**Background**

We mould and assemble housewares on our own presses, with our own toolroom, and buy in motors, cells and electronics. Retailers ask us for an entry-level robot floor cleaner for hard floors in small flats. It sweeps, sucks and mops in one pass. Its users want to switch it on and leave it, and most have never owned one.

**Goals**

- Sweep up to a skirting board that the body runs along.
- Lift dust, hair and fine sand with a fan pressure of 200 Pa.
- Hold 50 g of dust in at least 300 ml, emptied without tools.
- Wipe the floor behind the suction; whatever wipes it comes off for washing.
- Travel at 0.2 m/s or more, and get away from walls and corners unaided.
- Start and stop with one control that a child can work.

**Constraints**

- 200,000 a year.
- Factory cost no more than €7, packed.
- Pass under furniture 80 mm above the floor.
- No more than 320 mm across, everything included.
- No more than 750 g. It is carried in one hand, and whatever it is carried by takes 13 N.
- Cross floor joints 2 mm high.
- Supply 3.7 V, 3 W running, 1.4 hours on a charge.
- Recharge within 3 hours from any 5 V USB supply; nothing may run while it charges.
- Cell to IEC 62133-2.
- The air outlet takes a 30 N knock.
- Dry rooms with hair and grit on the floor. A jammed drive must not overheat, and a hand that shoves the robot along must not strip it.

The designer's answer:

**What the floor, the hand and the price ask**

1. **Load cases.** I design for 600 g, or 5.9 N. With the centre of mass taken at the middle, a drive 90 mm ahead and rear wheels 50 mm behind, the front carries 5.9 × 50/140 = 2.1 N. The worst case is a hand that leans on the front with 10 N and shoves: (2.1 + 10) × 0.8 grip × 10 mm wheel radius = 97 mN m at the axle. Lifting puts 13 N on the handle.

2. **A 260 mm disc, 68.5 mm high.** A round body cannot hook a corner as it turns. A 290 mm body would just meet the 320 mm limit with its bristles, but needs (290/260)² = 1.24 times the shell area, which costs plastic and mass. The bin with its lid is 57 mm high and the fan 40 mm. Stacked they would pass 80 mm, so the fan stands behind the bin.

**Leaving a wall without sensing it**

3. **One motor drives, steers and sweeps.** Two driven wheels with a bumper and a controller would steer better, but need a second motor and reduction, switches and a processor. At €7 they lose. Instead, both wheels sit on one axle in a turret that turns endlessly. An upright shaft drives the axle through 1:1 mitre gears, and their reaction tries to swivel the turret.

4. **Track 17.3 mm, wheels 20 mm.** When the body is blocked the tyres skid. The swivelling torque is then grip × 10 mm, and the tyres resist with at most grip × 8.65 mm, half the track. The turret should therefore turn until the wheels find a way out. No wire enters it.

5. **Worm, 40:1.** 9,000 rpm/40 = 225 rpm, or 0.24 m/s. Spur gears would need several stages; the worm needs one and lies flat. The axle gets 0.7 mN m × 40 × 0.45 × 0.9 = 11.3 mN m, and about 9.4 after the brushes' share. Skidding asks 2.1 × 0.8 × 10 = 17 mN m, a short overload well below the 60 mN m at stall. The worm also holds against a hand, so the mitre teeth take the shove: 97/3.5 = 28 N, about 60 MPa, where moist PA6-GF30 bears some 100. Hence a zinc pinion on a crown gear of glass-filled PA6.

6. **Tyres of Shore 80 A TPE.** The gear reaction also pulls at the turret in free running, and softer tyres creep under it until the robot circles.

**Bringing dirt to a 62 mm slot**

7. **Two side brushes, 110 mm across.** Their tips reach x = 132.5 mm against the body's 130, so they touch the skirting board. Gears of module 0.75 drive them at 169 rpm. One extra idler on the right makes both sweep inward. The coarse teeth stay in mesh when play and swelling part them by 0.5 mm. A lid keeps hair out of the case.

8. **A second motor for the fan.** The fan takes the whole 0.7 mN m rating of its motor, so the drive motor cannot share the work. At 9,000 rpm that is 0.66 W at the shaft. 200 Pa at 1.5 l/s is 0.3 W of air, which low, backswept blades should give.

9. **A narrow throat.** The duct shrinks to about 355 mm², and the bin's riser stays within 6% of that section: 1.5 l/s ÷ 355 mm² = 4.2 m/s. A rubber blade 0.5 mm above the floor stops dirt coarser than that behind the slot.

10. **A sprung cloth without a plate.** A sprung plate would press harder but adds pieces. The cloth is set to a bow, hangs by both hems on hook tape and touches the floor lightly, so it cannot lift the drive wheels.

**Energy and wires**

11. **One 18650 cell.** 3 W × 1.4 h = 4.2 Wh; the cell holds 3.7 V × 1.2 Ah = 4.4 Wh. Three AAA nickel-metal hydride cells hold about 2.9 Wh. It is bought with its protection board and thermistor, and a keyed plug prevents reversal.

12. **A latching button and no processor.** The switch circuit runs through the charging socket's break contact, so a plug stops both motors. Each motor has its own resettable fuse; fuses and charger aren't in the model yet. The motors' leads run through clips on the base and the gear case; no lead goes to the upper shell.

**A handle that disappears**

13. **A flush arch on two 2 mm steel pins.** The pins' outer ends bear under closed roofs in the upper shell. Each carries 6.5 N at most 4.1 mm out: 27 N mm/0.785 mm³ = 34 MPa, and the steel yields above 200. Between the pins' outer ends, 152 mm apart, the arch sees at most 13 × 152/4 = 494 N mm, about 10 MPa at its undercut middle, against 40 at which ABS yields.

**Making 200,000 a year**

- Shells, lid, handle, bin, fan cover and drive wheels: injection-moulded ABS, with walls mostly of 1.8 mm outside and 1.4 mm inside, and 0.6 to 1° of draft. The cavity reaches down to the lid's barbs, which saves slides.
- Gear case, its lid and motor cover: moulded PA6. All case gear centres except the turret's come from one core.
- Case gears, turret and impeller: moulded acetal. The worm wheel is PA6, because the bought worm is acetal.
- Pinion: zinc die casting.
- Drive shaft and axle: headed steel wire, knurled where gears and wheels are pressed on, with a shoulder to stop each.
- Brush hubs: moulded, then drilled, because six sloping holes would need six slides.
- Seals, filter and scraper: die-cut. Cloth: formed hot and trimmed.
- Bought: two 130 motors, worm, cell, switch, sockets, plugs, tufts, hook tape, gear pins, shim ring and screws.

**Assembly and service**

1. Fit rear wheels, scraper, clamp and battery socket to the lower shell.
2. Press crown gear and wheels on the axle, and the pinion on the drive shaft.
3. Put the shaft through the open turret, and both into the gear case with the shim ring. With the shaft's foot on an anvil, press on the shaft gear. Add the brush gearing, lid and motor, press on the worm wheel and fit the cover.
4. Lay in the axle, close the turret and screw the case down.
5. Strap down the fan motor. Press on the impeller while a pin through the floor backs the shaft. Fit the fan cover.
6. Fit grille, board and button, and plug the leads into the board on the open base.
7. Fit handle and light guide to the upper shell, and close the shells with six screws from below. Add cell, door, bin, lid, brushes and cloth.

The bin lifts out by a ridge under the lid. Each brush, and the battery door, comes off with one screw.

**Check against the brief**

- Height under 80 mm: met, 68.5 mm.
- Width under 320 mm: met, 290 mm from a brush tip to the opposite rim.
- Mass under 750 g: met by the 600 g design mass. My sum of the pieces is nearer 645 g, which also passes.
- Skirting board: reach met, by 2.5 mm; how well the tips sweep there is to be tested.
- Speed: met at 3.7 V, 0.24 m/s at the motor's loaded speed; a nearly empty cell drives it slower, under 0.2 m/s below about 3.3 V, unless the reduction drops to some 35:1.
- Fan pressure of 200 Pa, and what it lifts: to be tested. I estimate 215 Pa at 1.5 l/s but 165 Pa at 2 l/s, a shortfall at the higher flow. The buyer must name the flow; 2 l/s needs a larger impeller and a stronger motor.
- Bin: emptying without tools met. It encloses about 375 ml. A riser 30 mm above the bin's underside would keep only some 240 ml below its lip, short of 300 ml, so the lip stands 8 mm higher: 240 ml + 8 mm × 92 cm² = about 310 ml, met by calculation. Holding 50 g of light dust is to be tested, as is the filter, which may clog sooner above the higher lip, with 6 mm between them.
- Wiping and washing: the cloth peels off; its effect is to be tested, and it only wipes lightly.
- Leaving walls and corners: to be tested; the levers favour it by 2.3 mN m, less the neck's friction, still to be worked out.
- One control: met by the button; whether a child can press it is to be tested.
- 2 mm joints: rigid parts clear 3.2 mm. The drive wheels need 2.1 N × 6 mm = 13 mN m to climb, above the continuous rating. The rear wheels, met square on, need 3.8 N × 0.6 = 2.3 N of push against 1.7 N of grip, so they rely on momentum: ½ × 0.6 kg × (0.24 m/s)² = 17 mJ, and lifting 3.8 N by 2 mm takes 7.6 mJ. From a standstill they stick, so weight must move forward until the drive carries over 43% of it, not 36%. Then to be tested.
- 3.7 V, 3 W, 1.4 h: to be tested. A new cell's nominal capacity gives 1.48 h at the full 3 W, a thin margin; at that load an aged cell will fall short, so the draw must stay near the planned 0.6 A, which gives 2 h.
- Recharge in 3 h: 1.2 Ah/0.5 A = 2.4 h plus the final taper, to be tested. The lead from USB to the barrel socket isn't among the pieces yet.
- Nothing runs on charge: met.
- Carrying, 13 N: met by calculation in handle and pins; the shell's bearings and screws are to be tested.
- Outlet knock, jammed drive, hair and grit at the open wheels and IEC 62133-2: to be tested.
- A hand's shove: to be tested. The mitre teeth hold by calculation, but the pressed knurls must carry the same 97 mN m.
- €7, packed: not costed; that must be done before release, with the press hours for 200,000 a year. One drive motor, no processor and few mould slides serve it.

Weak spots still open, to be put to the buyer: the robot runs in arcs, by estimate of 0.6 to 1.4 m radius; it leaves rice and coarse grit; and a jammed brush stops the drive, as there is no slip clutch; each brush drive needs one.

One I already count as a need missed: the model has no drop sensor, so stairs must be blocked off, and a robot left alone can fall on someone. Before release it needs drop sensors that stop the drive at an edge, ahead or behind, as the turret also drives it backwards. Still to be worked out are their kind and places, how early they must find the edge for the robot to stop in time, and a circuit that stops the drive without a processor. They add cost and are to be tried at a stair in both directions.

design.py (build123d, millimetres) builds the pieces and their assembly, and ends with product, the parts list, where each made piece names the folder of its shop programs. Its other words: bodies: what moves as one, the first standing still; joins: how the copies of a body hold; joints: a tree, each at 0 in the pose drawn; holds_by: the pair that keeps a setting, or hand, or load; loose: taken away before the rest moves; stops: copies that meet at the end of a range; couples: gears, screws, belts and cables; rolls: how it runs on the floor; cables: drawn only; order: each copy with the way it comes from, and how far; show: about six seconds of the product at work; along: threaded on before the wire is fixed; bends: pressed aside as the other moves; yearly: how many are made in a year; spec: the ratings, loads, sizes and flows of such a product; turn: leaves its place by turning; drives: what moves each axis; tools: tool points with their payload. Part 1 of 3:

FILE: design.py
"""3-in-1 robot floor cleaner: it sweeps, sucks and mops, and steers by a bump-and-go turret.

+y is forward, +x the side of the button, z = 0 the floor. Shells, bin and gear case have their origin on the floor under the robot's middle.
"""

import math
from functools import cache

from build123d import *


# ---------------------------------------------------------------- moulding and fits
WALL = 1.8  # shells
THIN = 1.4  # inner mouldings
RIB = 1.1
DRAFT = 1
FINE = 0.6  # draft of ribs, bosses and bores
PLAY = 0.2  # running fit in a moulded bore
SNUG = 0.02  # a moulded seat is so much under its shaft; the shaft's knurl bites deeper, and what has none is shut in
SCREW, PILOT, CLEAR, BOSS, HEAD_ROOM = 2.6, 2.05, 2.9, 5.6, 6  # tapping screw 2.6
SMALL_SCREW, SMALL_PILOT, SMALL_CLEAR, SMALL_BOSS = 2.2, 1.75, 2.4, 4.8  # tapping screw 2.2
SHAFT, SEAT, JOURNAL = 2, 2.5, 3  # pins and shaft ends; the steps of the drive shaft and the axle

# ---------------------------------------------------------------- skin
RADIUS = 130
BELLY = 5  # hubs and turret hang lower, and clear an edge of 3
FLOOR = BELLY + WALL
SEAM, SEAM_GAP, LIP_H = 31, 0.4, 2.5
LIP_R = RADIUS - WALL - 0.25
LOWER_BULGE, TUCK, FLAT_R = (128, 20), (122.8, 8.3), 117.5  # (radius, height)
UPPER_BULGE, CREASE = (128.3, 46), (123.3, 60.5)
DECK_R, DECK, SHOULDER_BLEND = 114, 65.5, 2.4
TOP = 68
PLATEAU_R, PLATEAU_BEVEL, PLATEAU_BLEND = 106.8, 1.7, 0.8  # its radius at the foot
FRONT_LOBE, REAR_LOBE = (14.8, 40), (19.5, -29)  # (radius, bearing)
WAIST = (77, 46), (85, -25)
STEP_NOTCH = (24.2, -94.2), (30, -107)
SHELL_SCREW_RAYS = (119, 0), (119, 65), (119, 115), (114, 180), (114, 235), (114, 305)  # (radius, bearing)
SHELL_JOINT = 51  # where the bosses of both shells meet

LID_R, LID_TOP, LID_SEAT, LID_GAP, LID_BEVEL_R = 70.9, 67, 64, 0.3, 74.5
GROOVE_L, GROOVE_W, GROOVE_Y, GROOVE_DEPTH = 58, 9.5, 38, 1
NOTCH_R, NOTCH_Y = 13, -69.5  # finger notch behind the lid
HOOK_W, HOOK_TIP_W, HOOK_T, HOOK_Z, HOOK_SLOT = 13, 8, 1.1, 55, 14  # the hooks taper, so that the lid tilts out of its slots
HOOK_BARB, HOOK_BACK = 0.8, 55  # the back's angle to the pull

HANDLE_W, HANDLE_X, HANDLE_CROWN, HANDLE_BEND, HANDLE_GAP = 10.2, 66.4, 95.7, 28, 0.4
HINGE_Y, HINGE_Z, HANDLE_SWING = 51.5, 61.5, 93
HANDLE_H, HANDLE_WALL, HANDLE_BLEND = TOP - HINGE_Z, 2.5, 2
SCOOP_R, SCOOP_Y = 12.3, 94.3
SCOOP_Z, UNDERCUT_W, UNDERCUT_Z = 59, 18, 65  # a fingertip gets in under the handle
HANDLE_PIN_L, HANDLE_PIN_X = 18, 58

GRILLE_W, GRILLE_Z0, GRILLE_Z1, GRILLE_CORNER, GRILLE_PROUD = 91, 16.3, 57.2, 7, 0.1
Y_COLUMNS, Y_ROWS, Y_PITCH, Y_RISE, Y_FIRST, Y_ARM, Y_WIDTH = 12, 7, 7.05, 5.35, 21.1, 2.6, 1.4
TAB_X, TAB_Y, TAB_H = 48.5, -113, 16  # the grille's side tabs
VENTS, VENT_PITCH, VENT_W, VENT_L, VENT_R = 4, 10.2, 6.5, 11, 123  # their outer ends lie on this radius

BUTTON_AT, BUTTON_D, BUTTON_TOP = (101, 4), 16, 68.5
JACK_AT, JACK_HOLE = (102, 23.5), 6
LAMP_AT, LAMP_D, LAMP_SEAT = (87, 23), 3.5, 57

# ---------------------------------------------------------------- running gear
TURRET_AT, TURRET_R, WELL_D, WELL_TOP = (0, 90), 18.9, 40, 20
# The pinion swivels the turret with a lever of 10 (the wheel's radius, geared 1:1). Half the track is less, so it swivels even with all its load on one tyre.
WHEEL_D, WHEEL_W, TRACK, RIM_D, RIM_BEAD = 20, 4, 17.3, 16, 0.4
AXLE_Z, AXLE_L = WHEEL_D / 2, 26.3
TURRET_TOP, TURRET_WALL = 22, 1.4
TURRET_BOTTOM, SKID_R, SKID_RISE = 3.8, 6, 2.4  # the cap is flat under the gear and rises to its rim
CHEEK_X = 4.8, 6  # the walls that carry the axle
HUB_PLAY, TURRET_FLOAT = 0.25, 0.45  # end play between each wheel's hub and its cheek, and between the pinion and the turret's roof
WHEEL_SEAT_X, AXLE_COLLAR = CHEEK_X[1] + HUB_PLAY, (3.3, 1)  # the collar's diameter and width
TURRET_SCREWS = (0, -12), (0, 12)
NECK_D, NECK_TOP, WASHER = 5.9, 32.6, (6, 12, 0.5)  # shim ring DIN 988
ROLLER_AT, ROLLER_D, ROLLER_W, ROLLER_PIN, ROLLER_PIN_L = (75, -50), 28, 11, 3, 22
ROLLER_Z, ROLLER_HUB_L, ROLLER_CHEEK = ROLLER_D / 2, 13.4, 9.4

BRUSH_AT, BRUSH_R, TUFTS = (77.5, 70), 55, 6
BRUSH_PHASE = 63, 13  # left, right
HUB_D, HUB_Z0, HUB_Z1, HEX, HEX_Z = 31, 3.2, 12, 4.5, 7
HUB_CROWN_R, HUB_RIM_Z = 9, 3.9
TUFT_D, TUFT_ROOT, TUFT_Z, TUFT_DROOP = 2.4, 9, 8.1, 18
HUB_SEAT = HEX_Z - 1.6  # under the screw's head
RECESS_D, RECESS_TOP, SPINDLE_D = 37, 13.5, 6
RECESS_MOUTH, RECESS_FLARE = 46.5, 2.4  # a cone clears the tufts

# ---------------------------------------------------------------- gearing
MODULE, PRESSURE_ANGLE, BACKLASH, FACE = 0.5, 20, 0.04, 3.5
BRUSH_MODULE = 0.75  # these teeth stay in mesh when play, scatter and the case's swelling part them by 0.5
MITRE_MODULE, MITRE_TEETH = 0.6, 13  # pinion and crown gear
MITRE_TOE, MITRE_BACK, CROWN_NOSE = 2.5, 4.5, 1.2  # along each gear's axis, from where the axes cross
CROWN_SINK = 4  # 90 degree countersink in the crown gear's back
WHEEL_TEETH = 40  # worm 40:1, to the shaft and the wheels alike
SHAFT_TEETH, SMALL_TEETH, LARGE_TEETH, BRUSH_TEETH = 24, 16, 40, 32  # 53:1 to the brushes
WORM_PITCH_D, WORM_L = 5, 10
CASE_Z, CASE_REACH, CASE_TOP, CASE_FOOT = 30, 18, 39, 16
THRUST_Z, GEAR_Z = 33, 33.2
CASE_LID_TOP = CASE_TOP + 1.6
PINION_TOP, WORM_WHEEL_SEAT = TURRET_TOP - TURRET_WALL - TURRET_FLOAT, CASE_LID_TOP + 0.4
DRIVE_SHAFT_Z, DRIVE_SHAFT_L = AXLE_Z + MITRE_TOE, 42
GEAR_PIN_Z, GEAR_PIN_L = 27.5, 12
LID_BOSS_Z = CASE_TOP - 1
GATE_R, GATE_LUG_W = 3.9, 1.6  # the case's gears are gated on a lug of the hub, outside the lid's boss
IDLER_BEARING, REVERSER_BEARING = -7, -40
CASE_FEET = (-20, 114.6), (20, 114.6), (-58, 50.8), (58, 50.8)
CASE_SCREWS = (-66, 86.5), (66, 86.5)

MOTOR_D, MOTOR_FLATS, MOTOR_L, MOTOR_CAP, MOTOR_TABS = 20.1, 15.1, 25, 5, 3  # 130 can
MOTOR_SHAFT_L, MOTOR_BOSS, MOTOR_BOSS_H, MOTOR_TAB_X = 9, 6.1, 1.6, 6.6
MOTOR_TURN = -25  # the drive motor's frame, about the drive shaft; the sizes below lie in it
MOTOR_X, DRIVE_MOTOR_SHAFT_L = 11, 14
MOTOR_Y = (MODULE * WHEEL_TEETH + WORM_PITCH_D) / 2
MOTOR_Z = CASE_LID_TOP + MOTOR_FLATS / 2
COVER_R, COVER_X, COVER_Y, WORM_BOX = 12.8, (7.5, 45), (-1, 25.8), (-7.5, 18.5)
COVER_EARS, CASE_CLIP = ((-12, 11.5), (49, 26)), (88, MOTOR_Y)

# ---------------------------------------------------------------- air path
SLOT_Y, DUCT_TOP = 55, 16.5
SLOT = 62, SLOT_Y - 4.5, 9, 3.2  # length, rear edge, width, rise of the arched front
THROAT = 52, SLOT_Y - 4.3, 7.5, 1.8  # the duct narrows to this, and the bin's riser keeps it: over 4 m/s at 1.5 l/s
SCRAPER_L, SCRAPER_T, SCRAPER_EAR, SCRAPER_Y, SCRAPER_Z0, CLAMP_Z = 75, 1, 5, 48.25, 0.5, 13.6
SCRAPER_SWING, SCRAPER_HELD = 2, 9.5  # room behind the blade in the floor; the blade is free below this height
CLAMP_SCREWS = (-32, 41), (0, 41), (32, 41)
FOAM, FOAM_SET = 3, 2  # soft polyurethane, free and squeezed by a third
BIN_R, BIN_X, BIN_REAR, BIN_CORNER = 67, 60, -30, 10
BIN_Z0, BIN_RIM, BIN_STEP_Y, DAM_TOP, BIN_LID_TOP = 8, 53, 36, 46, 61.5  # about 310 ml lies below the riser's lip
BIN_STEP_Z = DUCT_TOP + FOAM_SET
LATCH_W, LATCH_Z, LUG = 10, 41, 0.85
FILTER_T, GRID_COLUMNS, GRID_ROWS, GRID_BAR = 1, 6, 3, 2
GRID_CELL, GRID_Y = (2 * (BIN_X - 5) / GRID_COLUMNS, (BIN_R - BIN_REAR - 10) / GRID_ROWS), (BIN_R + BIN_REAR) / 2
GRIP_W, GRIP_Y, FINGER_WELL_Z = 5.2, (-14, 30), 54.7  # a ridge between two finger wells, 10.5 high
PORT_L, PORT_W, PORT_Y = 32, 14, -55.5  # from the bin's lid down into the fan
FAN_AT, FAN_MOTOR_Z = (0, -70), 36
STRAP_W, STRAP_Z, STRAP_EAR, STRAP_SCREWS = 10, 24, 1.6, ((0, -15), (0, 15))  # holds the fan motor down
# Low blades, swept far back, ask 0.7 mN m at the most, at 8900 rpm and 2 l/s, whatever the state of the filter.
IMPELLER_R, DISC_R, DOME_R, IMPELLER_SKIN = 26.9, 20.5, 17.6, 1.2
BLADES, BLADE_T, BLADE_Z0, BLADE_Z1, BLADE_ARC = 14, 1.1, 32, 37.2, ((18.5, 0), (22.2, -25), (25.7, -47))
RIM_TOP, RUNNING_GAP = 41, 0.5  # the impeller's rim runs in a groove of the cover, as a labyrinth
ANVIL_HOLE = 2.5  # under the motor's shaft, for the pin that backs it in the press
SCROLL_ARCS = (1.5, 36.3), (-4, 41.8)  # (centre's y, radius)
TONGUE_BEARING, OUTLET_X, OUTLET_R = -60, 30, 119
SCROLL_FOOT, SCROLL_SKIRT, SCROLL_ROOF, HOOD_R = 14, 11, 37.9, 28.8
HOOD_TOP = BIN_RIM - FOAM_SET
FAN_EARS = (-46, -6), (40.5, 2), (-33.5, 26.5), (31, -29)  # from the fan's axis
PAD_SIZE, PAD_T, PAD_SUNK = (120, 10), 1.5, 0.3
CLOTH_SIZE, CLOTH_Y, CLOTH_T, CLOTH_HEM = (124, 66), -20, 1.5, 12
CLOTH_BEND, CLOTH_SLOPE = 12, 20
PAD_Z = BELLY + PAD_SUNK - PAD_T
PADS = [(0, CLOTH_Y + s * (CLOTH_SIZE[1] - CLOTH_HEM) / 2) for s in (-1, 1)]

# ---------------------------------------------------------------- electrics
CELL_D, CELL_L, CELL_AT, CELL_Z = 18.6, 69, (89.9, 6), 17.7  # 18650, sleeved with its protection board
SADDLE_D, SADDLE_SPAN = 18.8, 40
BAY_AT, BAY_W, BAY_L, BAY_TOP = (93, CELL_AT[1]), 25.4, CELL_L + 0.5, 27.4
BAY_ROOF, BAY_SOCKET = BAY_TOP + 1.6, (102.4, -18)
DOOR_W, DOOR_Y, DOOR_SCREW, DOOR_TAB, DOOR_EAR_Z = 30, (-31, 45), (95, -37), 8, 9.2
BOARD_AT, BOARD_SIZE, BOARD_T, BOARD_CORNER = (97, 3), (28, 58), 1.6, 2
BOARD_SCREWS = (89, 1), (102, -8), (102, 13.5)  # round the button, on posts from the bay's roof
SWITCH_W, SWITCH_H, SWITCH_OUT, SWITCH_STEM, SWITCH_TRAVEL, SWITCH_PITCH = 8.5, 8.2, 12.5, 3.3, 2.5, (2.5, 5)
BOARD_TOP = BUTTON_TOP - 1.6 - SWITCH_OUT
BOARD_Z, GUIDE_Z = BOARD_TOP - BOARD_T, BOARD_TOP + 1.4
JACK_W, JACK_H, JACK_PINS = 7.5, 9, ((-2.5, 0), (2.5, 0), (0, -2.8))  # pin, sleeve, break contact
SWITCH_DRILL, JACK_DRILL, PH_DRILL = 0.9, 1.5, 0.8
PH_PITCH, PH_W, PH_H, PH_LEG, PLUG_OUT = 2, 4.5, 6, 0.25, 8  # PH connectors
FAN_SOCKET, DRIVE_SOCKET, CELL_SOCKET = [(x, BOARD_AT[1] - BOARD_SIZE[1] / 2 + PH_H + PH_LEG) for x in (87, 94.5, 103.5)]  # mouths at the rear edge
WIRE = 1.3
FLOOR_CLIP, CORNER_CLIP, BAY_CLIP = (52, -76), (88, -66), (95.5, 22)


# ---------------------------------------------------------------- places
def polar(r, bearing, centre=(0, 0)):
    return centre[0] + r * math.cos(math.radians(bearing)), centre[1] + r * math.sin(math.radians(bearing))


def bearing_to(a, b):
    return math.degrees(math.atan2(b[1] - a[1], b[0] - a[0]))


def left(p):
    return -p[0], *p[1:]


def pair(p):
    return left(p), p


def shifted(places, by, sign=1):
    return [(x + sign * by[0], y + sign * by[1]) for x, y in places]


def between(a, ra, b, rb, side):
    """The point ra from a and rb from b, on the left (1) or right (-1) of the line from a to b."""
    d = math.dist(a, b)
    return polar(ra, bearing_to(a, b) + side * math.degrees(math.acos((ra * ra + d * d - rb * rb) / (2 * ra * d))), a)


def centres(z1, z2):
    return BRUSH_MODULE * (z1 + z2) / 2


def by_motor(x, y):
    """A place in the drive motor's frame, seen from the robot's."""
    return polar(y, MOTOR_TURN + 90, polar(x, MOTOR_TURN, TURRET_AT))


INNER_IDLER = polar(centres(SHAFT_TEETH, LARGE_TEETH), IDLER_BEARING, TURRET_AT)  # its mirror image drives the left brush
OUTER_IDLER = between(INNER_IDLER, centres(LARGE_TEETH, LARGE_TEETH), BRUSH_AT, centres(LARGE_TEETH, BRUSH_TEETH), -1)
REVERSER = polar(centres(SHAFT_TEETH, SMALL_TEETH), REVERSER_BEARING, TURRET_AT)
FRONT_IDLER = between(REVERSER, centres(SMALL_TEETH, LARGE_TEETH), OUTER_IDLER, centres(LARGE_TEETH, LARGE_TEETH), 1)
IDLERS = left(INNER_IDLER), left(OUTER_IDLER), FRONT_IDLER, OUTER_IDLER
GEAR_PINS = *IDLERS, REVERSER
SHELL_SCREWS = [polar(r, a) for r, a in SHELL_SCREW_RAYS]
FAN_SCREWS = shifted(FAN_EARS, FAN_AT)
COVER_SCREWS = [by_motor(*ear) for ear in COVER_EARS]
MOTOR_FRAME = Location((*TURRET_AT, 0), (0, 0, MOTOR_TURN))


# ---------------------------------------------------------------- sketches and features
def rect(x0, x1, y0, y1, r=0):
    with BuildSketch() as s:
        with Locations(((x0 + x1) / 2, (y0 + y1) / 2)):
            RectangleRounded(abs(x1 - x0), abs(y1 - y0), r) if r else Rectangle(abs(x1 - x0), abs(y1 - y0))
    return s.sketch


def rects(places, w, h, r=0, turn=0):
    with BuildSketch() as s:
        with Locations(*places):
            RectangleRounded(w, h, r, rotation=turn) if r else Rectangle(w, h, rotation=turn)
    return s.sketch


def oblong(at, length, width):
    with BuildSketch() as s:
        with Locations(at):
            SlotOverall(length, width)
    return s.sketch


def drafted(sketch, z0, z1, draft=DRAFT):
    """A prism that has the sketch's outline at z0 and narrows toward z1."""
    prisms = [Solid.extrude(f.translate((0, 0, z0)), (0, 0, z1 - z0)) for f in sketch.faces()]
    base = Plane((0, 0, z0), z_dir=(0, 0, z1 - z0))
    return [p.draft(p.faces().group_by(Axis.Z)[1], base, draft) if draft else p for p in prisms]


def pad(sketch, z0, z1, draft=DRAFT, mode=Mode.ADD):
    add(drafted(sketch, z0, z1, draft), mode=mode)


def pocket(sketch, z0, z1, draft=DRAFT):
    pad(sketch, z0, z1, draft, Mode.SUBTRACT)


def boss(places, d, z0, z1, draft=FINE, mode=Mode.ADD, flare=0):
    """Round posts, d across at z0, that narrow toward z1; flare is a 45 degree chamfer at z0."""
    r, tip = d / 2, d / 2 - abs(z1 - z0) * math.tan(math.radians(draft))
    foot = [(r + flare, z0), (r, z0 + math.copysign(flare, z1 - z0))] if flare else [(r, z0)]
    section = Face(Wire.make_polygon([(x, 0, z) for x, z in ((0, z0), *foot, (tip, z1), (0, z1))]))
    add([Solid.revolve(section, 360, Axis.Z).translate((*p, 0)) for p in places], mode=mode)


def bore(places, d, z0, z1, draft=0, lead_in=0):
    """Cored holes, d across at the mouth z0."""
    boss(places, d, z0, z1, draft, Mode.SUBTRACT, lead_in)


def pilots(places, d, z0, z1):
    """Cored holes for tapping screws: a little over d at the mouth, and tapered."""
    bore(places, d + 0.06, z0, z1, FINE, 0.3)


def turned(points, mode=Mode.ADD):
    """A body of revolution about z through (radius, height) points."""
    with BuildSketch(Plane.XZ) as s:
        Polygon(*points, align=None)
    revolve(s.sketch, Axis.Z, mode=mode)


ORIGIN = [(0, 0)]


# ---------------------------------------------------------------- the skin
@cache
def upper_skin(inset=0):
    crease = CREASE[0] - 0.84 * inset, CREASE[1] - 0.68 * inset
    with BuildPart() as skin:
        with BuildSketch(Plane.XZ) as section:
            with BuildLine():
                ThreePointArc((RADIUS - inset, SEAM), (UPPER_BULGE[0] - inset, UPPER_BULGE[1] - 0.2 * inset), crease)
                Polyline(crease, (DECK_R - inset / 4, DECK - inset), (0, DECK - inset), (0, SEAM), (RADIUS - inset, SEAM))
            make_face()
            fillet([v for v in section.vertices() if v.X > 0 and v.Y > SEAM + 1], SHOULDER_BLEND - inset)
        revolve(axis=Axis.Z)
    return skin.part


@cache
def lower_skin(inset=0):
    tuck, flat = (TUCK[0] - 0.9 * inset, TUCK[1] + 0.44 * inset), (FLAT_R, BELLY + inset)
    with BuildPart() as skin:
        with BuildSketch(Plane.XZ):
            with BuildLine():
                ThreePointArc((RADIUS - inset, SEAM), (LOWER_BULGE[0] - inset, LOWER_BULGE[1] + 0.27 * inset), tuck)
                TangentArc(flat, tuck, tangent=(1, 0))
                Polyline(flat, (0, BELLY + inset), (0, SEAM), (RADIUS - inset, SEAM))
            make_face()
        revolve(axis=Axis.Z)
    return skin.part


def plateau_plan(inset):
    """The raised field of the deck: a disc with a waist, four round lobes and a notch at the rear."""
    rim = PLATEAU_R - inset
    (front_r, front_a), (rear_r, rear_a) = FRONT_LOBE, REAR_LOBE
    front_c, rear_c = polar(PLATEAU_R - front_r, front_a), polar(PLATEAU_R - rear_r, rear_a)
    front, rear = [polar(r - inset, bearing_to(c, w), c) for r, c, w in ((front_r, front_c, WAIST[0]), (rear_r, rear_c, WAIST[1]))]
    front, rear = [polar(r - inset, bearing_to(c, (p[0] - inset, p[1])), c) for r, c, p in ((front_r, front_c, front), (rear_r, rear_c, rear))]
    (notch_x, notch_y), (mouth_x, _) = STEP_NOTCH
    mouth = mouth_x - 1.8 + inset, -math.sqrt(rim**2 - (mouth_x - 1.8 + inset) ** 2)
    with BuildSketch() as plan:
        with BuildLine():
            RadiusArc((0, rim), polar(rim, front_a), rim)
            RadiusArc(polar(rim, front_a), front, front_r - inset)
            Line(front, rear)
            RadiusArc(rear, polar(rim, rear_a), rear_r - inset)
            RadiusArc(polar(rim, rear_a), mouth, rim)
            Polyline(mouth, (notch_x + 0.65 * inset, notch_y + inset), (0, notch_y + inset), (0, rim))
        make_face()
        mirror(about=Plane.YZ)
    return plan.sketch


def plateau(inset=0):
    with BuildPart() as field:
        for z, bevel in ((DECK, 0), (TOP, PLATEAU_BEVEL)):
            with BuildSketch(Plane.XY.offset(z - inset)):
                add(plateau_plan(bevel + 0.55 * inset))
        loft(ruled=True)
        if not inset:
            fillet(field.faces().sort_by(Axis.Z)[-1].edges(), PLATEAU_BLEND)
    return field.part


def arch(inside, outside, tail, corner=1.5):
    """The handle's plan, so far inside and outside its middle line: a three-centre arch whose legs end tail behind the hinge."""
    x, rise = HANDLE_X - HANDLE_BEND, HANDLE_CROWN - HINGE_Y
    big = (x * x + rise * rise - HANDLE_BEND**2) / (2 * (rise - HANDLE_BEND))
    knee = bearing_to((0, HANDLE_CROWN - big), (x, HINGE_Y))
    with BuildSketch() as plan:
        with BuildLine():
            for w in (-inside, outside):
                CenterArc((0, HANDLE_CROWN - big), big + w, knee, 180 - 2 * knee)
                CenterArc((x, HINGE_Y), HANDLE_BEND + w, 0, knee)
                CenterArc((-x, HINGE_Y), HANDLE_BEND + w, 180 - knee, knee)
            for s in (-1, 1):
                inner, outer = s * (HANDLE_X - inside), s * (HANDLE_X + outside)
                Polyline((inner, HINGE_Y), (inner, HINGE_Y - tail), (outer, HINGE_Y - tail), (outer, HINGE_Y))
        make_face()
        fillet(plan.vertices().group_by(Axis.Y)[0], corner)
    return plan.sketch


@cache
def handle_recess(grow=0):
    """The handle's bed, its deeper ends and the finger scoop; the inner side leaves room for the swing."""
    half, tail = HANDLE_W / 2 + HANDLE_GAP + grow, HANDLE_H + HANDLE_GAP + grow
    top = TOP - 1 if grow else TOP + 1
    with BuildPart() as recess:
        pad(arch(half + 0.65, half, tail, HANDLE_BLEND + 0.6 + grow), top, HINGE_Z - HANDLE_H - HANDLE_GAP - grow, FINE)
        pocket(rect(-90, 90, HINGE_Y + 4 + grow, 120), HINGE_Z - 10, HINGE_Z - grow)
        with BuildSketch(mode=Mode.PRIVATE) as scoop:
            with Locations((0, SCOOP_Y)):
                Circle(SCOOP_R + grow)
            add(rect(-20, 20, SCOOP_Y - 20, SCOOP_Y + grow), mode=Mode.INTERSECT)
        pad(scoop.sketch, top, SCOOP_Z - grow)
    return recess.part


def u_slot(y, z, width, mouth_z, flare, x0, x1):
    """A round-bottomed slot for a pin that lies along x at (y, z); it opens toward mouth_z."""
    way = math.copysign(1, mouth_z - z)
    with BuildPart() as slot:
        with BuildSketch(Plane.YZ.offset(x0)):
            with BuildLine():
                ThreePointArc((y - width / 2, z), (y, z - way * width / 2), (y + width / 2, z))
                Polyline((y + width / 2, z), (y + width / 2, z + 2 * way), (y + width / 2 + flare, mouth_z),
                         (y - width / 2 - flare, mouth_z), (y - width / 2, z + 2 * way), (y - width / 2, z))
            make_face()
        extrude(amount=x1 - x0, dir=(1, 0, 0))
        depth = z - way * width
        pad(rect(x0, x1, y - 6, y + 6), mouth_z, depth, FINE, Mode.INTERSECT)
    return slot.part


def handle_pin_slots():
    """Open downward, so their roofs carry the robot."""
    slot = u_slot(HINGE_Y, HINGE_Z, SHAFT + PLAY, 50, 0.3, HANDLE_X + HANDLE_W / 2, HANDLE_PIN_X + HANDLE_PIN_L + 1)
    return [slot, slot.mirror(Plane.YZ)]


def grille_window(gap=0):
    half, lean = GRILLE_W / 2 + gap, math.tan(math.radians(DRAFT))
    side = [(half - lean * (SEAM - GRILLE_Z0), GRILLE_Z0 - gap), (half, SEAM), (half - lean * (GRILLE_Z1 - SEAM), GRILLE_Z1 + gap)]
    with BuildPart() as window:
        with BuildSketch(Plane.XZ.offset(108)) as outline:
            Polygon(*side, *[left(p) for p in side[::-1]], align=None)
            fillet([v for v in outline.vertices() if abs(v.Y - SEAM) > 1], GRILLE_CORNER + gap)
        extrude(amount=30)
    return window.part


def tab_posts(root):
    """Slotted ribs, from root to the seam, that trap the grille's tabs."""
    way = math.copysign(1, root - SEAM)
    with BuildPart() as posts:
        pad(rects(pair((TAB_X + 1, TAB_Y - 3)), 1.7, 14), root, SEAM + way * 0.5, FINE)
        pocket(rects(pair((TAB_X + 1, TAB_Y)), 4, THIN + 0.35), SEAM, SEAM + way * (TAB_H / 2 + 0.2), FINE)
    return posts.part


def bin_plan(inset=0, snout=False):
    """The bin's outline at its rim; its lid and filter frame have a snout that reaches over the fan."""
    with BuildSketch() as plan:
        Circle(BIN_R - inset)
        add(rect(inset - BIN_X, BIN_X - inset, BIN_REAR + inset, BIN_R + 9), mode=Mode.INTERSECT)
        fillet(plan.vertices().filter_by(lambda v: v.Y > 0 and abs(v.X) > 1), BIN_CORNER - inset)
        add(rect(inset - BIN_X, BIN_X - inset, BIN_REAR + inset, BIN_R + 30, BIN_CORNER - inset), mode=Mode.INTERSECT)
        if snout:
            reach = PORT_W / 2 + 4.5 - inset
            add(rect(-(PORT_L - PORT_W) / 2 - reach, (PORT_L - PORT_W) / 2 + reach, PORT_Y - reach, 0, reach))
            fillet(plan.vertices().filter_by(lambda v: abs(v.Y - BIN_REAR - inset) < 0.01 and abs(v.X) < PORT_L), 4 + inset)
    return plan.sketch


def bin_opening(grow=0):
    with BuildSketch() as plan:
        add(bin_plan(-0.8 - grow, True))
        add(rect(-BIN_X - 2.6 - grow, BIN_X + 2.6 + grow, -LATCH_W - grow, LATCH_W + grow, 1 + grow))
    return plan.sketch


def hook_slots(ledge):
    """Through the lid's seat, with a lead-in at each end."""
    half, seat = HOOK_SLOT / 2, LID_R + LID_GAP
    with BuildPart() as slots:
        with BuildSketch(Plane.YZ.offset(seat - 3.4)):
            Polygon((-half, ledge), (half, ledge), (half + 1.2, LID_SEAT), (-half - 1.2, LID_SEAT), align=None)
        extrude(amount=4)
        mirror(about=Plane.YZ)
        boss(ORIGIN, 2 * seat, ledge, LID_SEAT, 0, Mode.INTERSECT)
    return slots.part


# ---------------------------------------------------------------- shells and what shows
@cache
def make_upper_shell():
    seat, ledge, under = LID_R + LID_GAP, LID_SEAT - 1.6, DECK - WALL
    with BuildPart() as shell:
        # bosses and ribs, trimmed to the wall
        boss(SHELL_SCREWS, BOSS + 0.3, DECK, SHELL_JOINT)
        boss([LAMP_AT], LAMP_D + 2 * THIN, DECK, LAMP_SEAT)
        add(tab_posts(DECK))
        add(upper_skin(WALL / 2), mode=Mode.INTERSECT)
        turned([(LIP_R - 1.4, SEAM), (RADIUS, SEAM), (RADIUS, SEAM + LIP_H + 0.2), (LIP_R - 1.3, SEAM + LIP_H + 0.2)], Mode.SUBTRACT)  # room for the lip
        with BuildPart() as skin:
            add([upper_skin(), plateau()])
            add([upper_skin(WALL), plateau(WALL)], mode=Mode.SUBTRACT)
            pocket(rects(ORIGIN, 300, 300), SEAM - 1, SEAM + SEAM_GAP / 2, 0)
        # the lid's seat, with a guide for the bin and two catches
        turned([(0, ledge), (seat + 1.6, ledge), (seat + 1.7, LID_TOP - 2.4), (LID_BEVEL_R + 1, TOP - WALL), (LID_BEVEL_R + 1, TOP - 1), (0, TOP - 1)])
        boss([(0, NOTCH_Y)], 2 * (NOTCH_R + THIN), TOP - 1, ledge, DRAFT)
        pad(bin_opening(1.3), ledge, HOOK_Z, FINE)
        pad(rects(pair((seat + 0.8, 0)), 1.6, HOOK_SLOT), ledge, HOOK_Z + 0.1, FINE)
        # the handle's bed and bearings
        add(handle_recess(THIN))
        pad(rects(pair((HANDLE_PIN_X - 0.4, HINGE_Y - 2)), 4.6, 10), TOP - 1, HINGE_Z - 2.6)
        pad(rects(pair((HANDLE_PIN_X + HANDLE_PIN_L - 2.1, HINGE_Y)), 3.4, 5.6), TOP - 1, HINGE_Z - 3)
        turned([(0, LID_SEAT), (seat, LID_SEAT), (seat + 0.04, LID_TOP - 1), (LID_BEVEL_R, TOP), (LID_BEVEL_R, TOP + 1), (0, TOP + 1)], Mode.SUBTRACT)
        pocket(bin_opening(0.1), HOOK_Z - 1, LID_SEAT + 1, FINE)
        add(hook_slots(ledge), mode=Mode.SUBTRACT)
        with BuildSketch(mode=Mode.PRIVATE) as notch:
            with Locations((0, NOTCH_Y)):
                Circle(NOTCH_R)
            add(rect(-20, 20, NOTCH_Y - 20, NOTCH_Y - 0.5), mode=Mode.INTERSECT)
        pocket(notch.sketch, TOP + 0.5, ledge - 0.01)
        add(handle_recess(), mode=Mode.SUBTRACT)
        inner = u_slot(HINGE_Y, HINGE_Z, SHAFT + PLAY, TOP + 0.5, 0.9, HANDLE_PIN_X - 0.3, HANDLE_X)
        add([inner, inner.mirror(Plane.YZ), *handle_pin_slots()], mode=Mode.SUBTRACT)
        # openings
        add(grille_window(PLAY), mode=Mode.SUBTRACT)
        bore([BUTTON_AT], BUTTON_D + 0.6, DECK, under - 1, lead_in=0.6)
        bore([BUTTON_AT], BUTTON_D + 0.6, under, under + 0.6, lead_in=0.4)
        bore([JACK_AT], JACK_HOLE, DECK, under - 1, lead_in=0.4)
        bore([LAMP_AT], LAMP_D, DECK, LID_SEAT, lead_in=0.3)
        bore([LAMP_AT], LAMP_D + 0.15, LAMP_SEAT, LID_SEAT, FINE, 0.3)
        for r, a in SHELL_SCREW_RAYS:
            pilots([polar(r, a)], PILOT, SHELL_JOINT, under - 0.6 * (r + 1 - DECK_R))
    return shell.part


def slot_plan(size, grow=0):
    """The suction slot and its throat: straight behind, arched in front."""
    length, rear, width, rise = size
    x, y0, y1 = length / 2 + grow, rear - grow, rear + width + grow
    with BuildSketch() as plan:
        with BuildLine():
            Polyline((-x, y1 - rise), (-x, y0), (x, y0), (x, y1 - rise))
            ThreePointArc((x, y1 - rise), (0, y1), (-x, y1 - rise))
        make_face()
        fillet(plan.vertices(), 2 + grow)
    return plan.sketch


def duct(foot, grow=0):
    with BuildPart() as funnel:
        for z, size in ((foot, SLOT), (DUCT_TOP, THROAT)):
            with BuildSketch(Plane.XY.offset(z)):
                add(slot_plan(size, grow))
        loft(ruled=True)
    return funnel.part


def brush_recesses(grow=0):
    r, foot, top = RECESS_D / 2 + grow, BELLY + grow / 2, RECESS_TOP + grow
    with BuildPart() as recess:
        turned([(0, foot), (RECESS_MOUTH / 2 + grow, foot), (r, foot + RECESS_FLARE + grow / 2), (r - 0.1, top), (0, top)])
    return [recess.part.translate((*p, 0)) for p in pair(BRUSH_AT)]


def saddles(z0, z1):
    """Two ribs that are hollowed to the cell."""
    with BuildPart() as ribs:
        pad(rects([(CELL_AT[0], CELL_AT[1] + s * SADDLE_SPAN / 2) for s in (-1, 1)], CELL_D - 3, RIB), z0, z1, FINE)
        with Locations((*CELL_AT, CELL_Z + (SADDLE_D - CELL_D) / 2)):
            Cylinder(SADDLE_D / 2, CELL_L, rotation=(90, 0, 0), mode=Mode.SUBTRACT)
    return ribs.part


def ph_length(ways):
    return PH_PITCH * ways + 1.9


def scroll_plan(inset=0):
    """A two-arc spiral about the fan's axis that opens into the outlet at the rear."""
    (y1, r1), (y2, r2) = SCROLL_ARCS
    tongue = polar(r1, TONGUE_BEARING, (0, y1))
    with BuildSketch() as plan:
        with BuildLine():
            CenterArc((0, y1), r1, TONGUE_BEARING, 90 - TONGUE_BEARING)
            CenterArc((0, y2), r2, 90, 90)
            Polyline((-r2, y2), (-r2, -62), (OUTLET_X + 10, -62), tongue)
        make_face()
        fillet(plan.vertices().sort_by_distance((*tongue, 0))[0], 1.2)
        if inset:
            offset(amount=-inset)
    return plan.sketch


def motor_plan(grow=0):
    with BuildSketch() as plan:
        Circle(MOTOR_D / 2 + grow)
        Rectangle(2 * MOTOR_D, MOTOR_FLATS + 2 * grow, mode=Mode.INTERSECT)
    return plan.sketch


def roller_wells(grow=0):
    r, half = ROLLER_D / 2 + 1.5 + grow, ROLLER_HUB_L / 2 + 0.45 + grow
    with BuildPart() as well:
        with BuildSketch(Plane.YZ):
            with Locations((0, ROLLER_Z)):
                Circle(r)
                Rectangle(2 * r, ROLLER_Z, align=(Align.CENTER, Align.MAX))
        extrude(amount=half + 1, both=True)
        pad(rects(ORIGIN, 2 * half, 2 * r - 0.1), BELLY + grow - 0.5, ROLLER_Z + r + 1, FINE, Mode.INTERSECT)
    return [well.part.translate((*p, 0)) for p in pair(ROLLER_AT)]


def roller_pin_slots():
    """Open downward, so their roofs carry the robot; the pins' ends lie in slots that open upward."""
    return [u_slot(y, ROLLER_Z, ROLLER_PIN + PLAY, BELLY - 0.1, 0.15, x - ROLLER_CHEEK, x + ROLLER_CHEEK) for x, y in pair(ROLLER_AT)]


def door_plan(grow=0):
    with BuildSketch() as plan:
        add(rect(BAY_AT[0] - DOOR_W / 2 - grow, BAY_AT[0] + DOOR_W / 2 + grow, DOOR_Y[0] - grow, DOOR_Y[1] + grow, 3 + grow))
        add(rect(DOOR_SCREW[0] - 5 - grow, DOOR_SCREW[0] + 5 + grow, DOOR_SCREW[1] - 5 - grow, 0, 4.9 + grow))
    return plan.sketch


def tab_way():
    """The door's tab slides out under the bay's front wall."""
    return drafted(rect(BAY_AT[0] - DOOR_TAB / 2 - 0.3, BAY_AT[0] + DOOR_TAB / 2 + 0.3, BAY_AT[1] + BAY_L / 2 - 1, DOOR_Y[1] - 2.7), FLOOR, FLOOR + 1.6, 0)


def vent_cuts():
    places = [(x, VENT_L / 2 - math.sqrt(VENT_R**2 - x * x)) for x in ((k - (VENTS - 1) / 2) * VENT_PITCH for k in range(VENTS))]
    return drafted(rects(places, VENT_W, VENT_L, 2), BELLY - 1, GRILLE_Z0 - 0.5)


def wire_clip(place, z, turn=0, high=5):
    """Two fins that pinch the leads, which lie one above the other between them."""
    pad(rects([polar((WIRE - 0.25 + 1.2) / 2, turn + a, place) for a in (0, 180)], 1.2, 5, turn=turn), z, z + high, FINE)


@cache
def make_lower_shell():
    rim, root = SEAM - SEAM_GAP / 2, BELLY + WALL / 2
    bay_x, clocking = BAY_AT[0], SHELL_SCREWS[:1]
    with BuildPart() as shell:
        # what stands on the rounded part of the floor, trimmed to the wall
        boss(SHELL_SCREWS[1:], HEAD_ROOM + 3.4, root, SHELL_JOINT)
        boss(clocking, HEAD_ROOM + 3.4, root, SHELL_JOINT + 1.5)
        for r, a in SHELL_SCREW_RAYS:
            pad(rects([polar(r + 11, a)], 15, 1.3, turn=a), root, rim - 12, FINE)
        add(brush_recesses(WALL))
        boss(CASE_FEET, BOSS, root, CASE_FOOT)
        pad(door_plan(PLAY + WALL), root, FLOOR + 1.6, 0)
        add(tab_posts(root))
        turned([(LIP_R - 1.2, 19), (RADIUS, 19), (RADIUS, rim), (LIP_R - 1.05, rim)])
        with BuildPart(mode=Mode.INTERSECT):
            add(lower_skin(WALL / 2))
            boss(ORIGIN, 2 * LIP_R, SEAM, TOP, 0)
        with BuildPart() as skin:
            add(lower_skin())
            add(lower_skin(WALL), mode=Mode.SUBTRACT)
            pocket(rects(ORIGIN, 300, 300), rim, SEAM + 1, 0)
        turned([(LIP_R - 1.05, rim), (LIP_R, rim), (LIP_R - 0.1, rim + LIP_H), (LIP_R - 1, rim + LIP_H)])
        # turret well, suction duct and roller wells
        boss([TURRET_AT], WELL_D + 2 * THIN, FLOOR, WELL_TOP, DRAFT)
        add(duct(FLOOR, 1.6))
        add(roller_wells(THIN))
        pad(rects(pair(ROLLER_AT), ROLLER_PIN_L + 1, ROLLER_PIN + 3.4), FLOOR, ROLLER_Z + 3, FINE)
        # battery bay, with the board's posts on its roof
        with BuildPart() as bay:
            pad(rects([BAY_AT], BAY_W + 3.2, BAY_L + 3.4, 2.6), FLOOR, BAY_ROOF, FINE)
            boss(BOARD_SCREWS, BOSS, BAY_ROOF, BOARD_Z)
            boss([DOOR_SCREW], 11.4, FLOOR, DOOR_EAR_Z + 1.4)
            boss([DOOR_SCREW], BOSS, FLOOR, DOOR_EAR_Z + 9)
            pocket(rects([BAY_SOCKET], PH_W + 0.1, ph_length(3) + 0.1), BAY_TOP - 0.1, BAY_ROOF + 0.1, 0)
            bore(BOARD_SCREWS, 2.8, BAY_TOP, BOARD_Z - 9, FINE)
            pilots(BOARD_SCREWS, SMALL_PILOT, BOARD_Z, BOARD_Z - 7.5)
        # the scroll's foot and the fan motor's socket
        with BuildPart() as scroll:
            with Locations(FAN_AT):
                pad(scroll_plan(THIN + 0.15), FLOOR, SCROLL_FOOT, FINE)
                pocket(scroll_plan(2 * THIN + 0.1), SCROLL_FOOT, FLOOR, FINE)
                pocket(rect(-60, 60, -70, -39), SCROLL_FOOT + 1, FLOOR - 1)
                pad(motor_plan(1.8), FLOOR, STRAP_Z, FINE)
                pocket(motor_plan(PLAY), STRAP_Z, FAN_MOTOR_Z - MOTOR_L, FINE)
                pocket(rects(ORIGIN, MOTOR_D - 1, MOTOR_FLATS - 2.4, 4), FAN_MOTOR_Z - MOTOR_L, FLOOR)
                pocket(rect(5, 14, -2.6, 2.6), STRAP_Z + 1, FLOOR, FINE)
                pocket(rect(25, 45, -8.4, -3.6), SCROLL_FOOT + 1, FLOOR)  # way out for the leads
        with BuildPart() as fittings:
            boss(FAN_SCREWS, BOSS, FLOOR, SCROLL_FOOT)
            boss(CLAMP_SCREWS, BOSS, FLOOR, CLAMP_Z)
            boss(shifted(STRAP_SCREWS, FAN_AT), SMALL_BOSS + 0.2, FLOOR, STRAP_Z)
            # rails and guides for the bin, clips for the leads
            pad(rects(pair((35, 3)), RIB, 54), FLOOR, BIN_Z0, 0)
            guide = (BIN_RIM - BIN_Z0) * math.tan(math.radians(DRAFT)) - 0.3
            pad(rects([(s * (BIN_X - guide + 2.5), y) for s in (-1, 1) for y in (-14, 22)], 5, 1.2), FLOOR, BIN_Z0 + 7, FINE)
            pad(rects(pair((44, BIN_REAR + guide - 2.5)), 1.2, 5), FLOOR, BIN_Z0 + 7, FINE)
            wire_clip(FLOOR_CLIP, FLOOR, 90)
            wire_clip(CORNER_CLIP, FLOOR, high=8)
            wire_clip(BAY_CLIP, BAY_ROOF)
        # hollows that open downward
        bore(SHELL_SCREWS, HEAD_ROOM + 0.7, BELLY - 0.5, SHELL_JOINT - WALL, FINE)
        bore(SHELL_SCREWS, CLEAR, SHELL_JOINT, SHELL_JOINT - WALL - 0.1)
        bore(clocking, BOSS + 0.3, SHELL_JOINT + 1.5, SHELL_JOINT, FINE, 0.5)  # it clocks the upper shell to the button
        bore([TURRET_AT], WELL_D, BELLY, WELL_TOP, DRAFT, 0.5)
        add(brush_recesses(), mode=Mode.SUBTRACT)
        bore(pair(BRUSH_AT), SPINDLE_D + 1, RECESS_TOP + WALL, RECESS_TOP - 0.1, lead_in=0.4)
        bore(shifted(STRAP_SCREWS, FAN_AT), 2.8, BELLY, STRAP_Z - 9, FINE)
        bore([FAN_AT], ANVIL_HOLE, BELLY, FLOOR, DRAFT)
        add(duct(BELLY), mode=Mode.SUBTRACT)
        pocket(rects([(0, SCRAPER_Y - SCRAPER_SWING / 2)], SCRAPER_L + 0.4, SCRAPER_T + SCRAPER_SWING + 0.1), BELLY, FLOOR, 0)
        pocket(rects(PADS, PAD_SIZE[0] + 0.6, PAD_SIZE[1] + 0.6, 1), BELLY, BELLY + PAD_SUNK, 0)
        add(roller_wells(), mode=Mode.SUBTRACT)
        ends = [u_slot(y, ROLLER_Z, ROLLER_PIN + PLAY, ROLLER_Z + 3.1, 0.1, x + x0, x + x0 + 3) for x, y in pair(ROLLER_AT) for x0 in (-ROLLER_CHEEK - 2.75, ROLLER_CHEEK - 0.25)]
        add([*roller_pin_slots(), *ends], mode=Mode.SUBTRACT)
        pocket(door_plan(PLAY), BELLY, FLOOR, 0)
        pocket(rects([BAY_AT], BAY_W, BAY_L + 0.4, 1), FLOOR, BAY_TOP, FINE)
        add(saddles(BAY_TOP, BAY_TOP - 4.5))
        pocket(rect(bay_x - DOOR_TAB / 2 - 0.3, bay_x + DOOR_TAB / 2 + 0.3, DOOR_Y[1] - 2.7, DOOR_Y[1] + 4), FLOOR + 2, FLOOR, 0)
        add(tab_way(), mode=Mode.SUBTRACT)
        bore([DOOR_SCREW], 8.6, FLOOR, DOOR_EAR_Z)
        pilots([DOOR_SCREW], PILOT, DOOR_EAR_Z, DOOR_EAR_Z + 7.6)
        add([grille_window(PLAY), *vent_cuts()], mode=Mode.SUBTRACT)
        # pilot holes
        pilots(CASE_FEET, PILOT, CASE_FOOT, FLOOR)
        pilots(FAN_SCREWS, PILOT, SCROLL_FOOT, FLOOR - 0.4)
        pilots(CLAMP_SCREWS, PILOT, CLAMP_Z, FLOOR - 0.4)
        pilots(shifted(STRAP_SCREWS, FAN_AT), SMALL_PILOT, STRAP_Z, STRAP_Z - 7.5)
    return shell.part


@cache
def make_lid():
    under = LID_TOP - WALL
    with BuildPart() as lid:
        boss(ORIGIN, 2 * LID_R, LID_SEAT, LID_TOP, DRAFT)
        fillet(lid.edges().sort_by(Axis.Z)[-1], 1)
        bore(ORIGIN, 2 * (LID_R - 1.6), LID_SEAT, under, DRAFT)
        fillet(lid.edges().filter_by_position(Axis.Z, under - 0.01, under + 0.01), 0.5)
        pad(oblong((0, GROOVE_Y), GROOVE_L + 3, GROOVE_W + 3), under, under - GROOVE_DEPTH)
        pocket(oblong((0, GROOVE_Y), GROOVE_L, GROOVE_W), LID_TOP, LID_TOP - GROOVE_DEPTH, 15)
        fillet(lid.faces().sort_by(Axis.Z)[-1].inner_wires()[0].edges(), 0.5)
        # two snap hooks; their sloped backs let a finger pull the lid off
        tip, face = LID_R + LID_GAP + 0.05 + HOOK_BARB, LID_R + 0.09
        back = HOOK_Z - 0.5 + (tip - face) / math.tan(math.radians(HOOK_BACK))
        with BuildPart() as hook:
            turned([(LID_R - HOOK_T - 0.05, under), (LID_R - HOOK_T + 0.1, HOOK_Z - 3.4), (LID_R - 0.3, HOOK_Z - 3.4), (tip, HOOK_Z - 0.9),
                    (tip, HOOK_Z - 0.5), (face, back), (LID_R, LID_SEAT), (LID_R - 0.1, under)])
            with BuildSketch(Plane.YZ):
                side = [(HOOK_W / 2, under), (HOOK_W / 2 - 0.03, LID_SEAT - 0.5), (HOOK_TIP_W / 2, HOOK_Z + 1), (HOOK_TIP_W / 2 - 0.03, HOOK_Z - 1), (HOOK_TIP_W / 2 - 1.2, HOOK_Z - 3.4)]
                Polygon(*side[::-1], *[left(p) for p in side], align=None)
            extrude(amount=tip + 1, mode=Mode.INTERSECT)
        mirror(hook.part, Plane.YZ)
    return lid.part


def handle_hollow():
    """Underneath, between the two hinge blocks; it opens toward the scoop for a fingertip."""
    with BuildPart() as hollow:
        pad(arch(HANDLE_W / 2 - HANDLE_WALL, HANDLE_W / 2 - HANDLE_WALL, HANDLE_H), HINGE_Z, TOP - HANDLE_WALL)
        pocket(rect(-90, 90, 0, HINGE_Y + 2), TOP, HINGE_Z)
        pocket(rects([(x, 85) for x in (-45, 45)], RIB + 0.2, 40), TOP, HINGE_Z, FINE)
        pad(rect(-UNDERCUT_W / 2, UNDERCUT_W / 2, HANDLE_CROWN - HANDLE_W, HANDLE_CROWN), HINGE_Z, UNDERCUT_Z, 20)
    return hollow.part


@cache
def make_handle():
    with BuildPart() as handle:
        pad(arch(HANDLE_W / 2, HANDLE_W / 2, HANDLE_H + 3), HINGE_Z, TOP)
        with BuildSketch(Plane.YZ):
            with Locations((HINGE_Y, HINGE_Z)):
                Circle(HANDLE_H)
                Rectangle(60, 2 * HANDLE_H + 2, align=(Align.MIN, Align.CENTER))
        extrude(amount=80, both=True, mode=Mode.INTERSECT)
        fillet([e for e in handle.edges() if e.center().Z > HINGE_Z + 2 and not e.length < HANDLE_W + 0.01 or e.geom_type == GeomType.ELLIPSE], HANDLE_BLEND)
        add(handle_hollow(), mode=Mode.SUBTRACT)
        pocket(rects(pair((HANDLE_X, HINGE_Y - 3.3)), HANDLE_W - 3.4, 2.6), HINGE_Z, HINGE_Z + 2.2)
        with Locations(*pair((HANDLE_X, HINGE_Y, HINGE_Z))):
            Cylinder(2, HANDLE_W - 0.2, rotation=(0, 90, 0))
            Cylinder((SHAFT - SNUG) / 2, HANDLE_W + 1, rotation=(0, 90, 0), mode=Mode.SUBTRACT)
    return handle.part


def grille_holes():
    """Rows of twelve and eleven Y-shaped holes."""
    with BuildSketch() as hole:
        with PolarLocations((Y_ARM - Y_WIDTH / 2) / 2, 3, start_angle=30):
            SlotCenterToCenter(Y_ARM - Y_WIDTH / 2, Y_WIDTH)
    places = [((k - (Y_COLUMNS - 1 - row % 2) / 2) * Y_PITCH, Y_FIRST + row * Y_RISE) for row in range(Y_ROWS) for k in range(Y_COLUMNS - row % 2)]
    pin = Solid.extrude(Plane.XZ.offset(115) * hole.face(), (0, -18, 0))
    return [pin.translate((x, 0, z)) for x, z in places]


def grille_skin(inset):
    """One barrel that follows the bulge of both shells."""
    with BuildPart() as skin:
        with BuildSketch(Plane.YZ):
            with BuildLine():
                side = Spline(*[(inset - r, z) for r, z in ((TUCK[0] + 0.4, TUCK[1]), LOWER_BULGE, (RADIUS - 0.1, SEAM), UPPER_BULGE, CREASE)])
                Polyline(side @ 1, (0, CREASE[1]), (0, TUCK[1]), side @ 0)
            make_face()
        revolve(axis=Axis.Z, revolution_arc=60)
    return skin.part.rotate(Axis.Z, -30)

@cache
def make_grille():
    edge = GRILLE_W / 2 + 0.02
    with BuildPart() as grille:
        # side ribs and tabs, drafted along y
        for y, x, high in ((TAB_Y - 9, edge, TAB_H + 0.2), (TAB_Y + THIN / 2, edge + 0.12, TAB_H)):
            with BuildSketch(Plane.XZ.offset(-y)):
                add(rect(x - THIN, x, SEAM - high / 2, SEAM + high / 2))
        loft()
        add(grille_skin(0.6), mode=Mode.INTERSECT)
        with Locations((TAB_X - 0.5, TAB_Y, SEAM)):
            Box(6, THIN, TAB_H)
        mirror(about=Plane.YZ)
        with BuildPart() as panel:
            add(grille_skin(-GRILLE_PROUD))
            add(grille_skin(1.6 - GRILLE_PROUD), mode=Mode.SUBTRACT)
            add(grille_window(), mode=Mode.INTERSECT)
        add(grille_holes(), mode=Mode.SUBTRACT)
    return grille.part


@cache
def make_button():
    r, flange, under = BUTTON_D / 2, DECK - WALL - 0.3, BUTTON_TOP - 1.6
    with BuildPart() as button:
        turned([(0, BUTTON_TOP), (r - 0.1, BUTTON_TOP), (r, flange), (r + 1, flange), (r + 1, flange - 1), (r - 1.2, flange - 1), (r - 1.3, under), (0, under)])
        fillet(button.edges().sort_by(Axis.Z)[-1], 0.6)
        boss(ORIGIN, 6.6, under, under - 1.7, 0)
        pocket(rects(ORIGIN, SWITCH_STEM - SNUG, SWITCH_STEM - SNUG), under - 1.7, under, 0)
    return button.part


@cache
def make_light_guide():
    """It is pressed into the shell's sleeve up to its collar, and ends just over both LEDs."""
    with BuildPart() as guide:
        boss(ORIGIN, 5, GUIDE_Z, LAMP_SEAT)
        boss(ORIGIN, LAMP_D + 0.15 + SNUG, LAMP_SEAT, DECK - 0.3)
        chamfer(guide.edges().sort_by(Axis.Z)[-1], 0.3)
    return guide.part


@cache
def make_battery_door():
    x = BAY_AT[0]
    with BuildPart() as door:
        pad(door_plan(), BELLY, FLOOR, 0)
        pad(rect(x - DOOR_TAB / 2, x + DOOR_TAB / 2, DOOR_Y[1] - 2.3, DOOR_Y[1] + 2.5), FLOOR, FLOOR + THIN, 0)
        boss([DOOR_SCREW], 8, FLOOR, DOOR_EAR_Z)
        add(saddles(FLOOR, FLOOR + 5))
        bore([DOOR_SCREW], HEAD_ROOM - 0.4, BELLY, DOOR_EAR_Z - 1.6)
        bore([DOOR_SCREW], CLEAR, DOOR_EAR_Z, BELLY)
    return door.part


# ---------------------------------------------------------------- bin and filter
def bin_step(inset):
    return drafted(rect(-90, 90, BIN_STEP_Y - inset, 90), BIN_Z0 - 1, BIN_STEP_Z + inset)


@cache
def make_bin():
    with BuildPart() as box:
        pad(bin_plan(), BIN_RIM, BIN_Z0)
        fillet(box.faces().sort_by(Axis.Z)[0].edges(), 1 + THIN)
        add(bin_step(0), mode=Mode.SUBTRACT)
        with BuildPart(mode=Mode.SUBTRACT) as room:
            pad(bin_plan(THIN), BIN_RIM, BIN_Z0 + THIN)
            fillet(room.faces().sort_by(Axis.Z)[0].edges(), 1)
            add(bin_step(THIN), mode=Mode.SUBTRACT)
        # a riser on the inlet keeps the air fast and the dirt from falling back
        pad(slot_plan(THROAT, THIN), BIN_STEP_Z + THIN, DAM_TOP, FINE)
        pocket(slot_plan(THROAT, 0.1), BIN_STEP_Z, DAM_TOP, FINE)
        pad(rects(pair((BIN_X, 0)), 2 * LUG, LATCH_W), BIN_RIM, LATCH_Z, FINE)
    return box.part


@cache
def make_filter_frame():
    top = BIN_RIM + THIN
    cell_w, cell_h = GRID_CELL
    with BuildPart() as frame:
        pad(bin_plan(0, True), BIN_RIM, top, 0)
        pad(bin_plan(THIN + 0.15), BIN_RIM, BIN_RIM - 2.5)  # spigot in the bin
        pocket(bin_plan(THIN + 1.3), BIN_RIM - 2.5, BIN_RIM)
        pad(bin_plan(THIN + 0.15, True), top, top + 1.5)  # spigot in the bin's lid
        pocket(bin_plan(THIN + 1.3, True), top + 1.5, top)
        with BuildSketch(mode=Mode.PRIVATE) as windows:
            with Locations((0, GRID_Y)):
                with GridLocations(cell_w, cell_h, GRID_COLUMNS, GRID_ROWS):
                    RectangleRounded(cell_w - GRID_BAR, cell_h - GRID_BAR, 1)
            add(bin_plan(6.5), mode=Mode.INTERSECT)
            add(oblong((0, PORT_Y), PORT_L, PORT_W))
        pocket(windows.sketch, BIN_RIM, top, 0)
    return frame.part


@cache
def make_filter():
    with BuildPart() as cloth:
        pad(bin_plan(THIN + 1.7), 0, FILTER_T, 0)
    return cloth.part


@cache
def make_bin_lid():
    rim, inner = BIN_RIM + THIN, BIN_X + 0.1
    with BuildPart() as lid:
        pad(bin_plan(0, True), rim, BIN_LID_TOP)
        fillet(lid.faces().sort_by(Axis.Z)[-1].edges(), 1.2)
        pocket(bin_plan(THIN, True), rim, BIN_LID_TOP - THIN)
        fillet(lid.edges().filter_by_position(Axis.Z, BIN_LID_TOP - THIN - 0.01, BIN_LID_TOP - THIN + 0.01), 0.5)
        # the grip, on which the robot's lid bears; its wells dip into two windows of the filter frame
        wells, (well_w, well_l) = pair((GRID_CELL[0] / 2, GRID_Y)), [v - GRID_BAR - 0.8 for v in GRID_CELL]
        pad(rect(-GRIP_W / 2, GRIP_W / 2, *GRIP_Y, 2.2), BIN_LID_TOP, LID_TOP - WALL)
        pocket(rect(1.3 - GRIP_W / 2, GRIP_W / 2 - 1.3, GRIP_Y[0] + 1.3, GRIP_Y[1] - 1.3, 0.9), BIN_LID_TOP - THIN, LID_TOP - WALL - THIN)
        pad(rects(wells, well_w, well_l, 4), BIN_LID_TOP - THIN, FINGER_WELL_Z - THIN)
        pocket(rects(wells, well_w - 2 * THIN, well_l - 2 * THIN, 4 - THIN), BIN_LID_TOP, FINGER_WELL_Z)
        # two loops that snap under the bin's lugs
        with BuildPart() as loop:
            with BuildSketch(Plane.XZ):
                Polygon((inner + 0.95, LATCH_Z - 3.4), (inner + 1.55, LATCH_Z - 3.4), (inner + 1.75, rim), (inner + 1.65, rim + 3), (BIN_X - 0.8, rim + 4.5),
                        (BIN_X - 0.8, rim), (inner + 0.02, rim), (inner + 0.16, LATCH_Z), (inner, LATCH_Z - 0.2), (inner, LATCH_Z - 1.5), align=None)
            extrude(amount=LATCH_W / 2 + 2.4, both=True)
            pocket(rect(BIN_X - 0.9, BIN_X + 3, -LATCH_W / 2 - 0.45, LATCH_W / 2 + 0.45), BIN_LID_TOP, LATCH_Z - 0.2, FINE)
            with BuildPart(mode=Mode.INTERSECT):
                for z in (LATCH_Z - 4, BIN_LID_TOP):
                    pad(rects(ORIGIN, 3 * BIN_X, LATCH_W + 4.6), rim, z, FINE)
        mirror(loop.part, Plane.YZ)
    return lid.part


@cache
def make_inlet_seal():
    with BuildPart() as seal:
        pad(slot_plan(THROAT, 2.9), 0, FOAM, 0)
        pocket(slot_plan(THROAT, -0.2), 0, FOAM, 0)
    return seal.part


@cache
def make_fan_seal():
    with BuildPart() as seal:
        pad(oblong((0, 0), PORT_L + 6, PORT_W + 6), 0, FOAM, 0)
        pocket(oblong((0, 0), PORT_L - 0.2, PORT_W - 0.2), 0, FOAM, 0)
    return seal.part


SCRAPER_OUTLINE = [(x * s, z) for s in (1, -1) for x, z in ((SCRAPER_L / 2, SCRAPER_Z0), (SCRAPER_L / 2, FLOOR), (SCRAPER_L / 2 + SCRAPER_EAR, FLOOR), (SCRAPER_L / 2 + SCRAPER_EAR, CLAMP_Z))[::s]]


@cache
def make_scraper():
    """It hangs by its ears on the floor. The clamp shuts it in without pressing it down, so its edge keeps its height."""
    with BuildPart() as blade:
        with BuildSketch():
            Polygon(*SCRAPER_OUTLINE, align=None)
        extrude(amount=SCRAPER_T)
    return blade.part


@cache
def make_scraper_clamp():
    back, half = SCRAPER_Y - SCRAPER_T / 2, SCRAPER_L / 2 + SCRAPER_EAR
    with BuildPart() as clamp:
        pad(rect(-half - 1, half + 1, BIN_STEP_Y + 1.4, back + SCRAPER_T + 0.1, 1), CLAMP_Z, CLAMP_Z + THIN, 0)
        pad(rect(-half, half, back - 1.3, back), CLAMP_Z, SCRAPER_HELD, FINE)
        bore(CLAMP_SCREWS, CLEAR, CLAMP_Z + THIN, CLAMP_Z)
    return clamp.part


def cloth_runs():
    """The straight lengths of the cloth's slope and of its sole."""
    slope, radii = math.radians(CLOTH_SLOPE), 2 * CLOTH_BEND + CLOTH_T
    ramp = (PAD_Z - CLOTH_T - radii * (1 - math.cos(slope))) / math.sin(slope)
    return ramp, CLOTH_SIZE[1] - 2 * (CLOTH_HEM + radii * math.sin(slope) + ramp * math.cos(slope))


@cache
def make_cloth():
    """Both hems hang on hook tape, and it bows down between them with air above: it springs on the floor with a few tenths of a newton and cannot carry the robot."""
    ramp, sole = cloth_runs()
    with BuildPart() as cloth:
        with BuildSketch(Plane.YZ):
            with BuildLine():
                with BuildLine(mode=Mode.PRIVATE) as underside:
                    flat = Line((0, 0), (sole / 2, 0))
                    up = JernArc(flat @ 1, flat % 1, CLOTH_BEND + CLOTH_T, CLOTH_SLOPE)
                    slope = PolarLine(up @ 1, ramp, direction=up % 1)
                    over = JernArc(slope @ 1, slope % 1, CLOTH_BEND, -CLOTH_SLOPE)
                    PolarLine(over @ 1, CLOTH_HEM, 0)
                offset(underside.wire(), CLOTH_T, side=Side.LEFT)
            make_face()
        extrude(amount=CLOTH_SIZE[0] / 2, both=True)
        mirror(about=Plane.XZ)
    return cloth.part
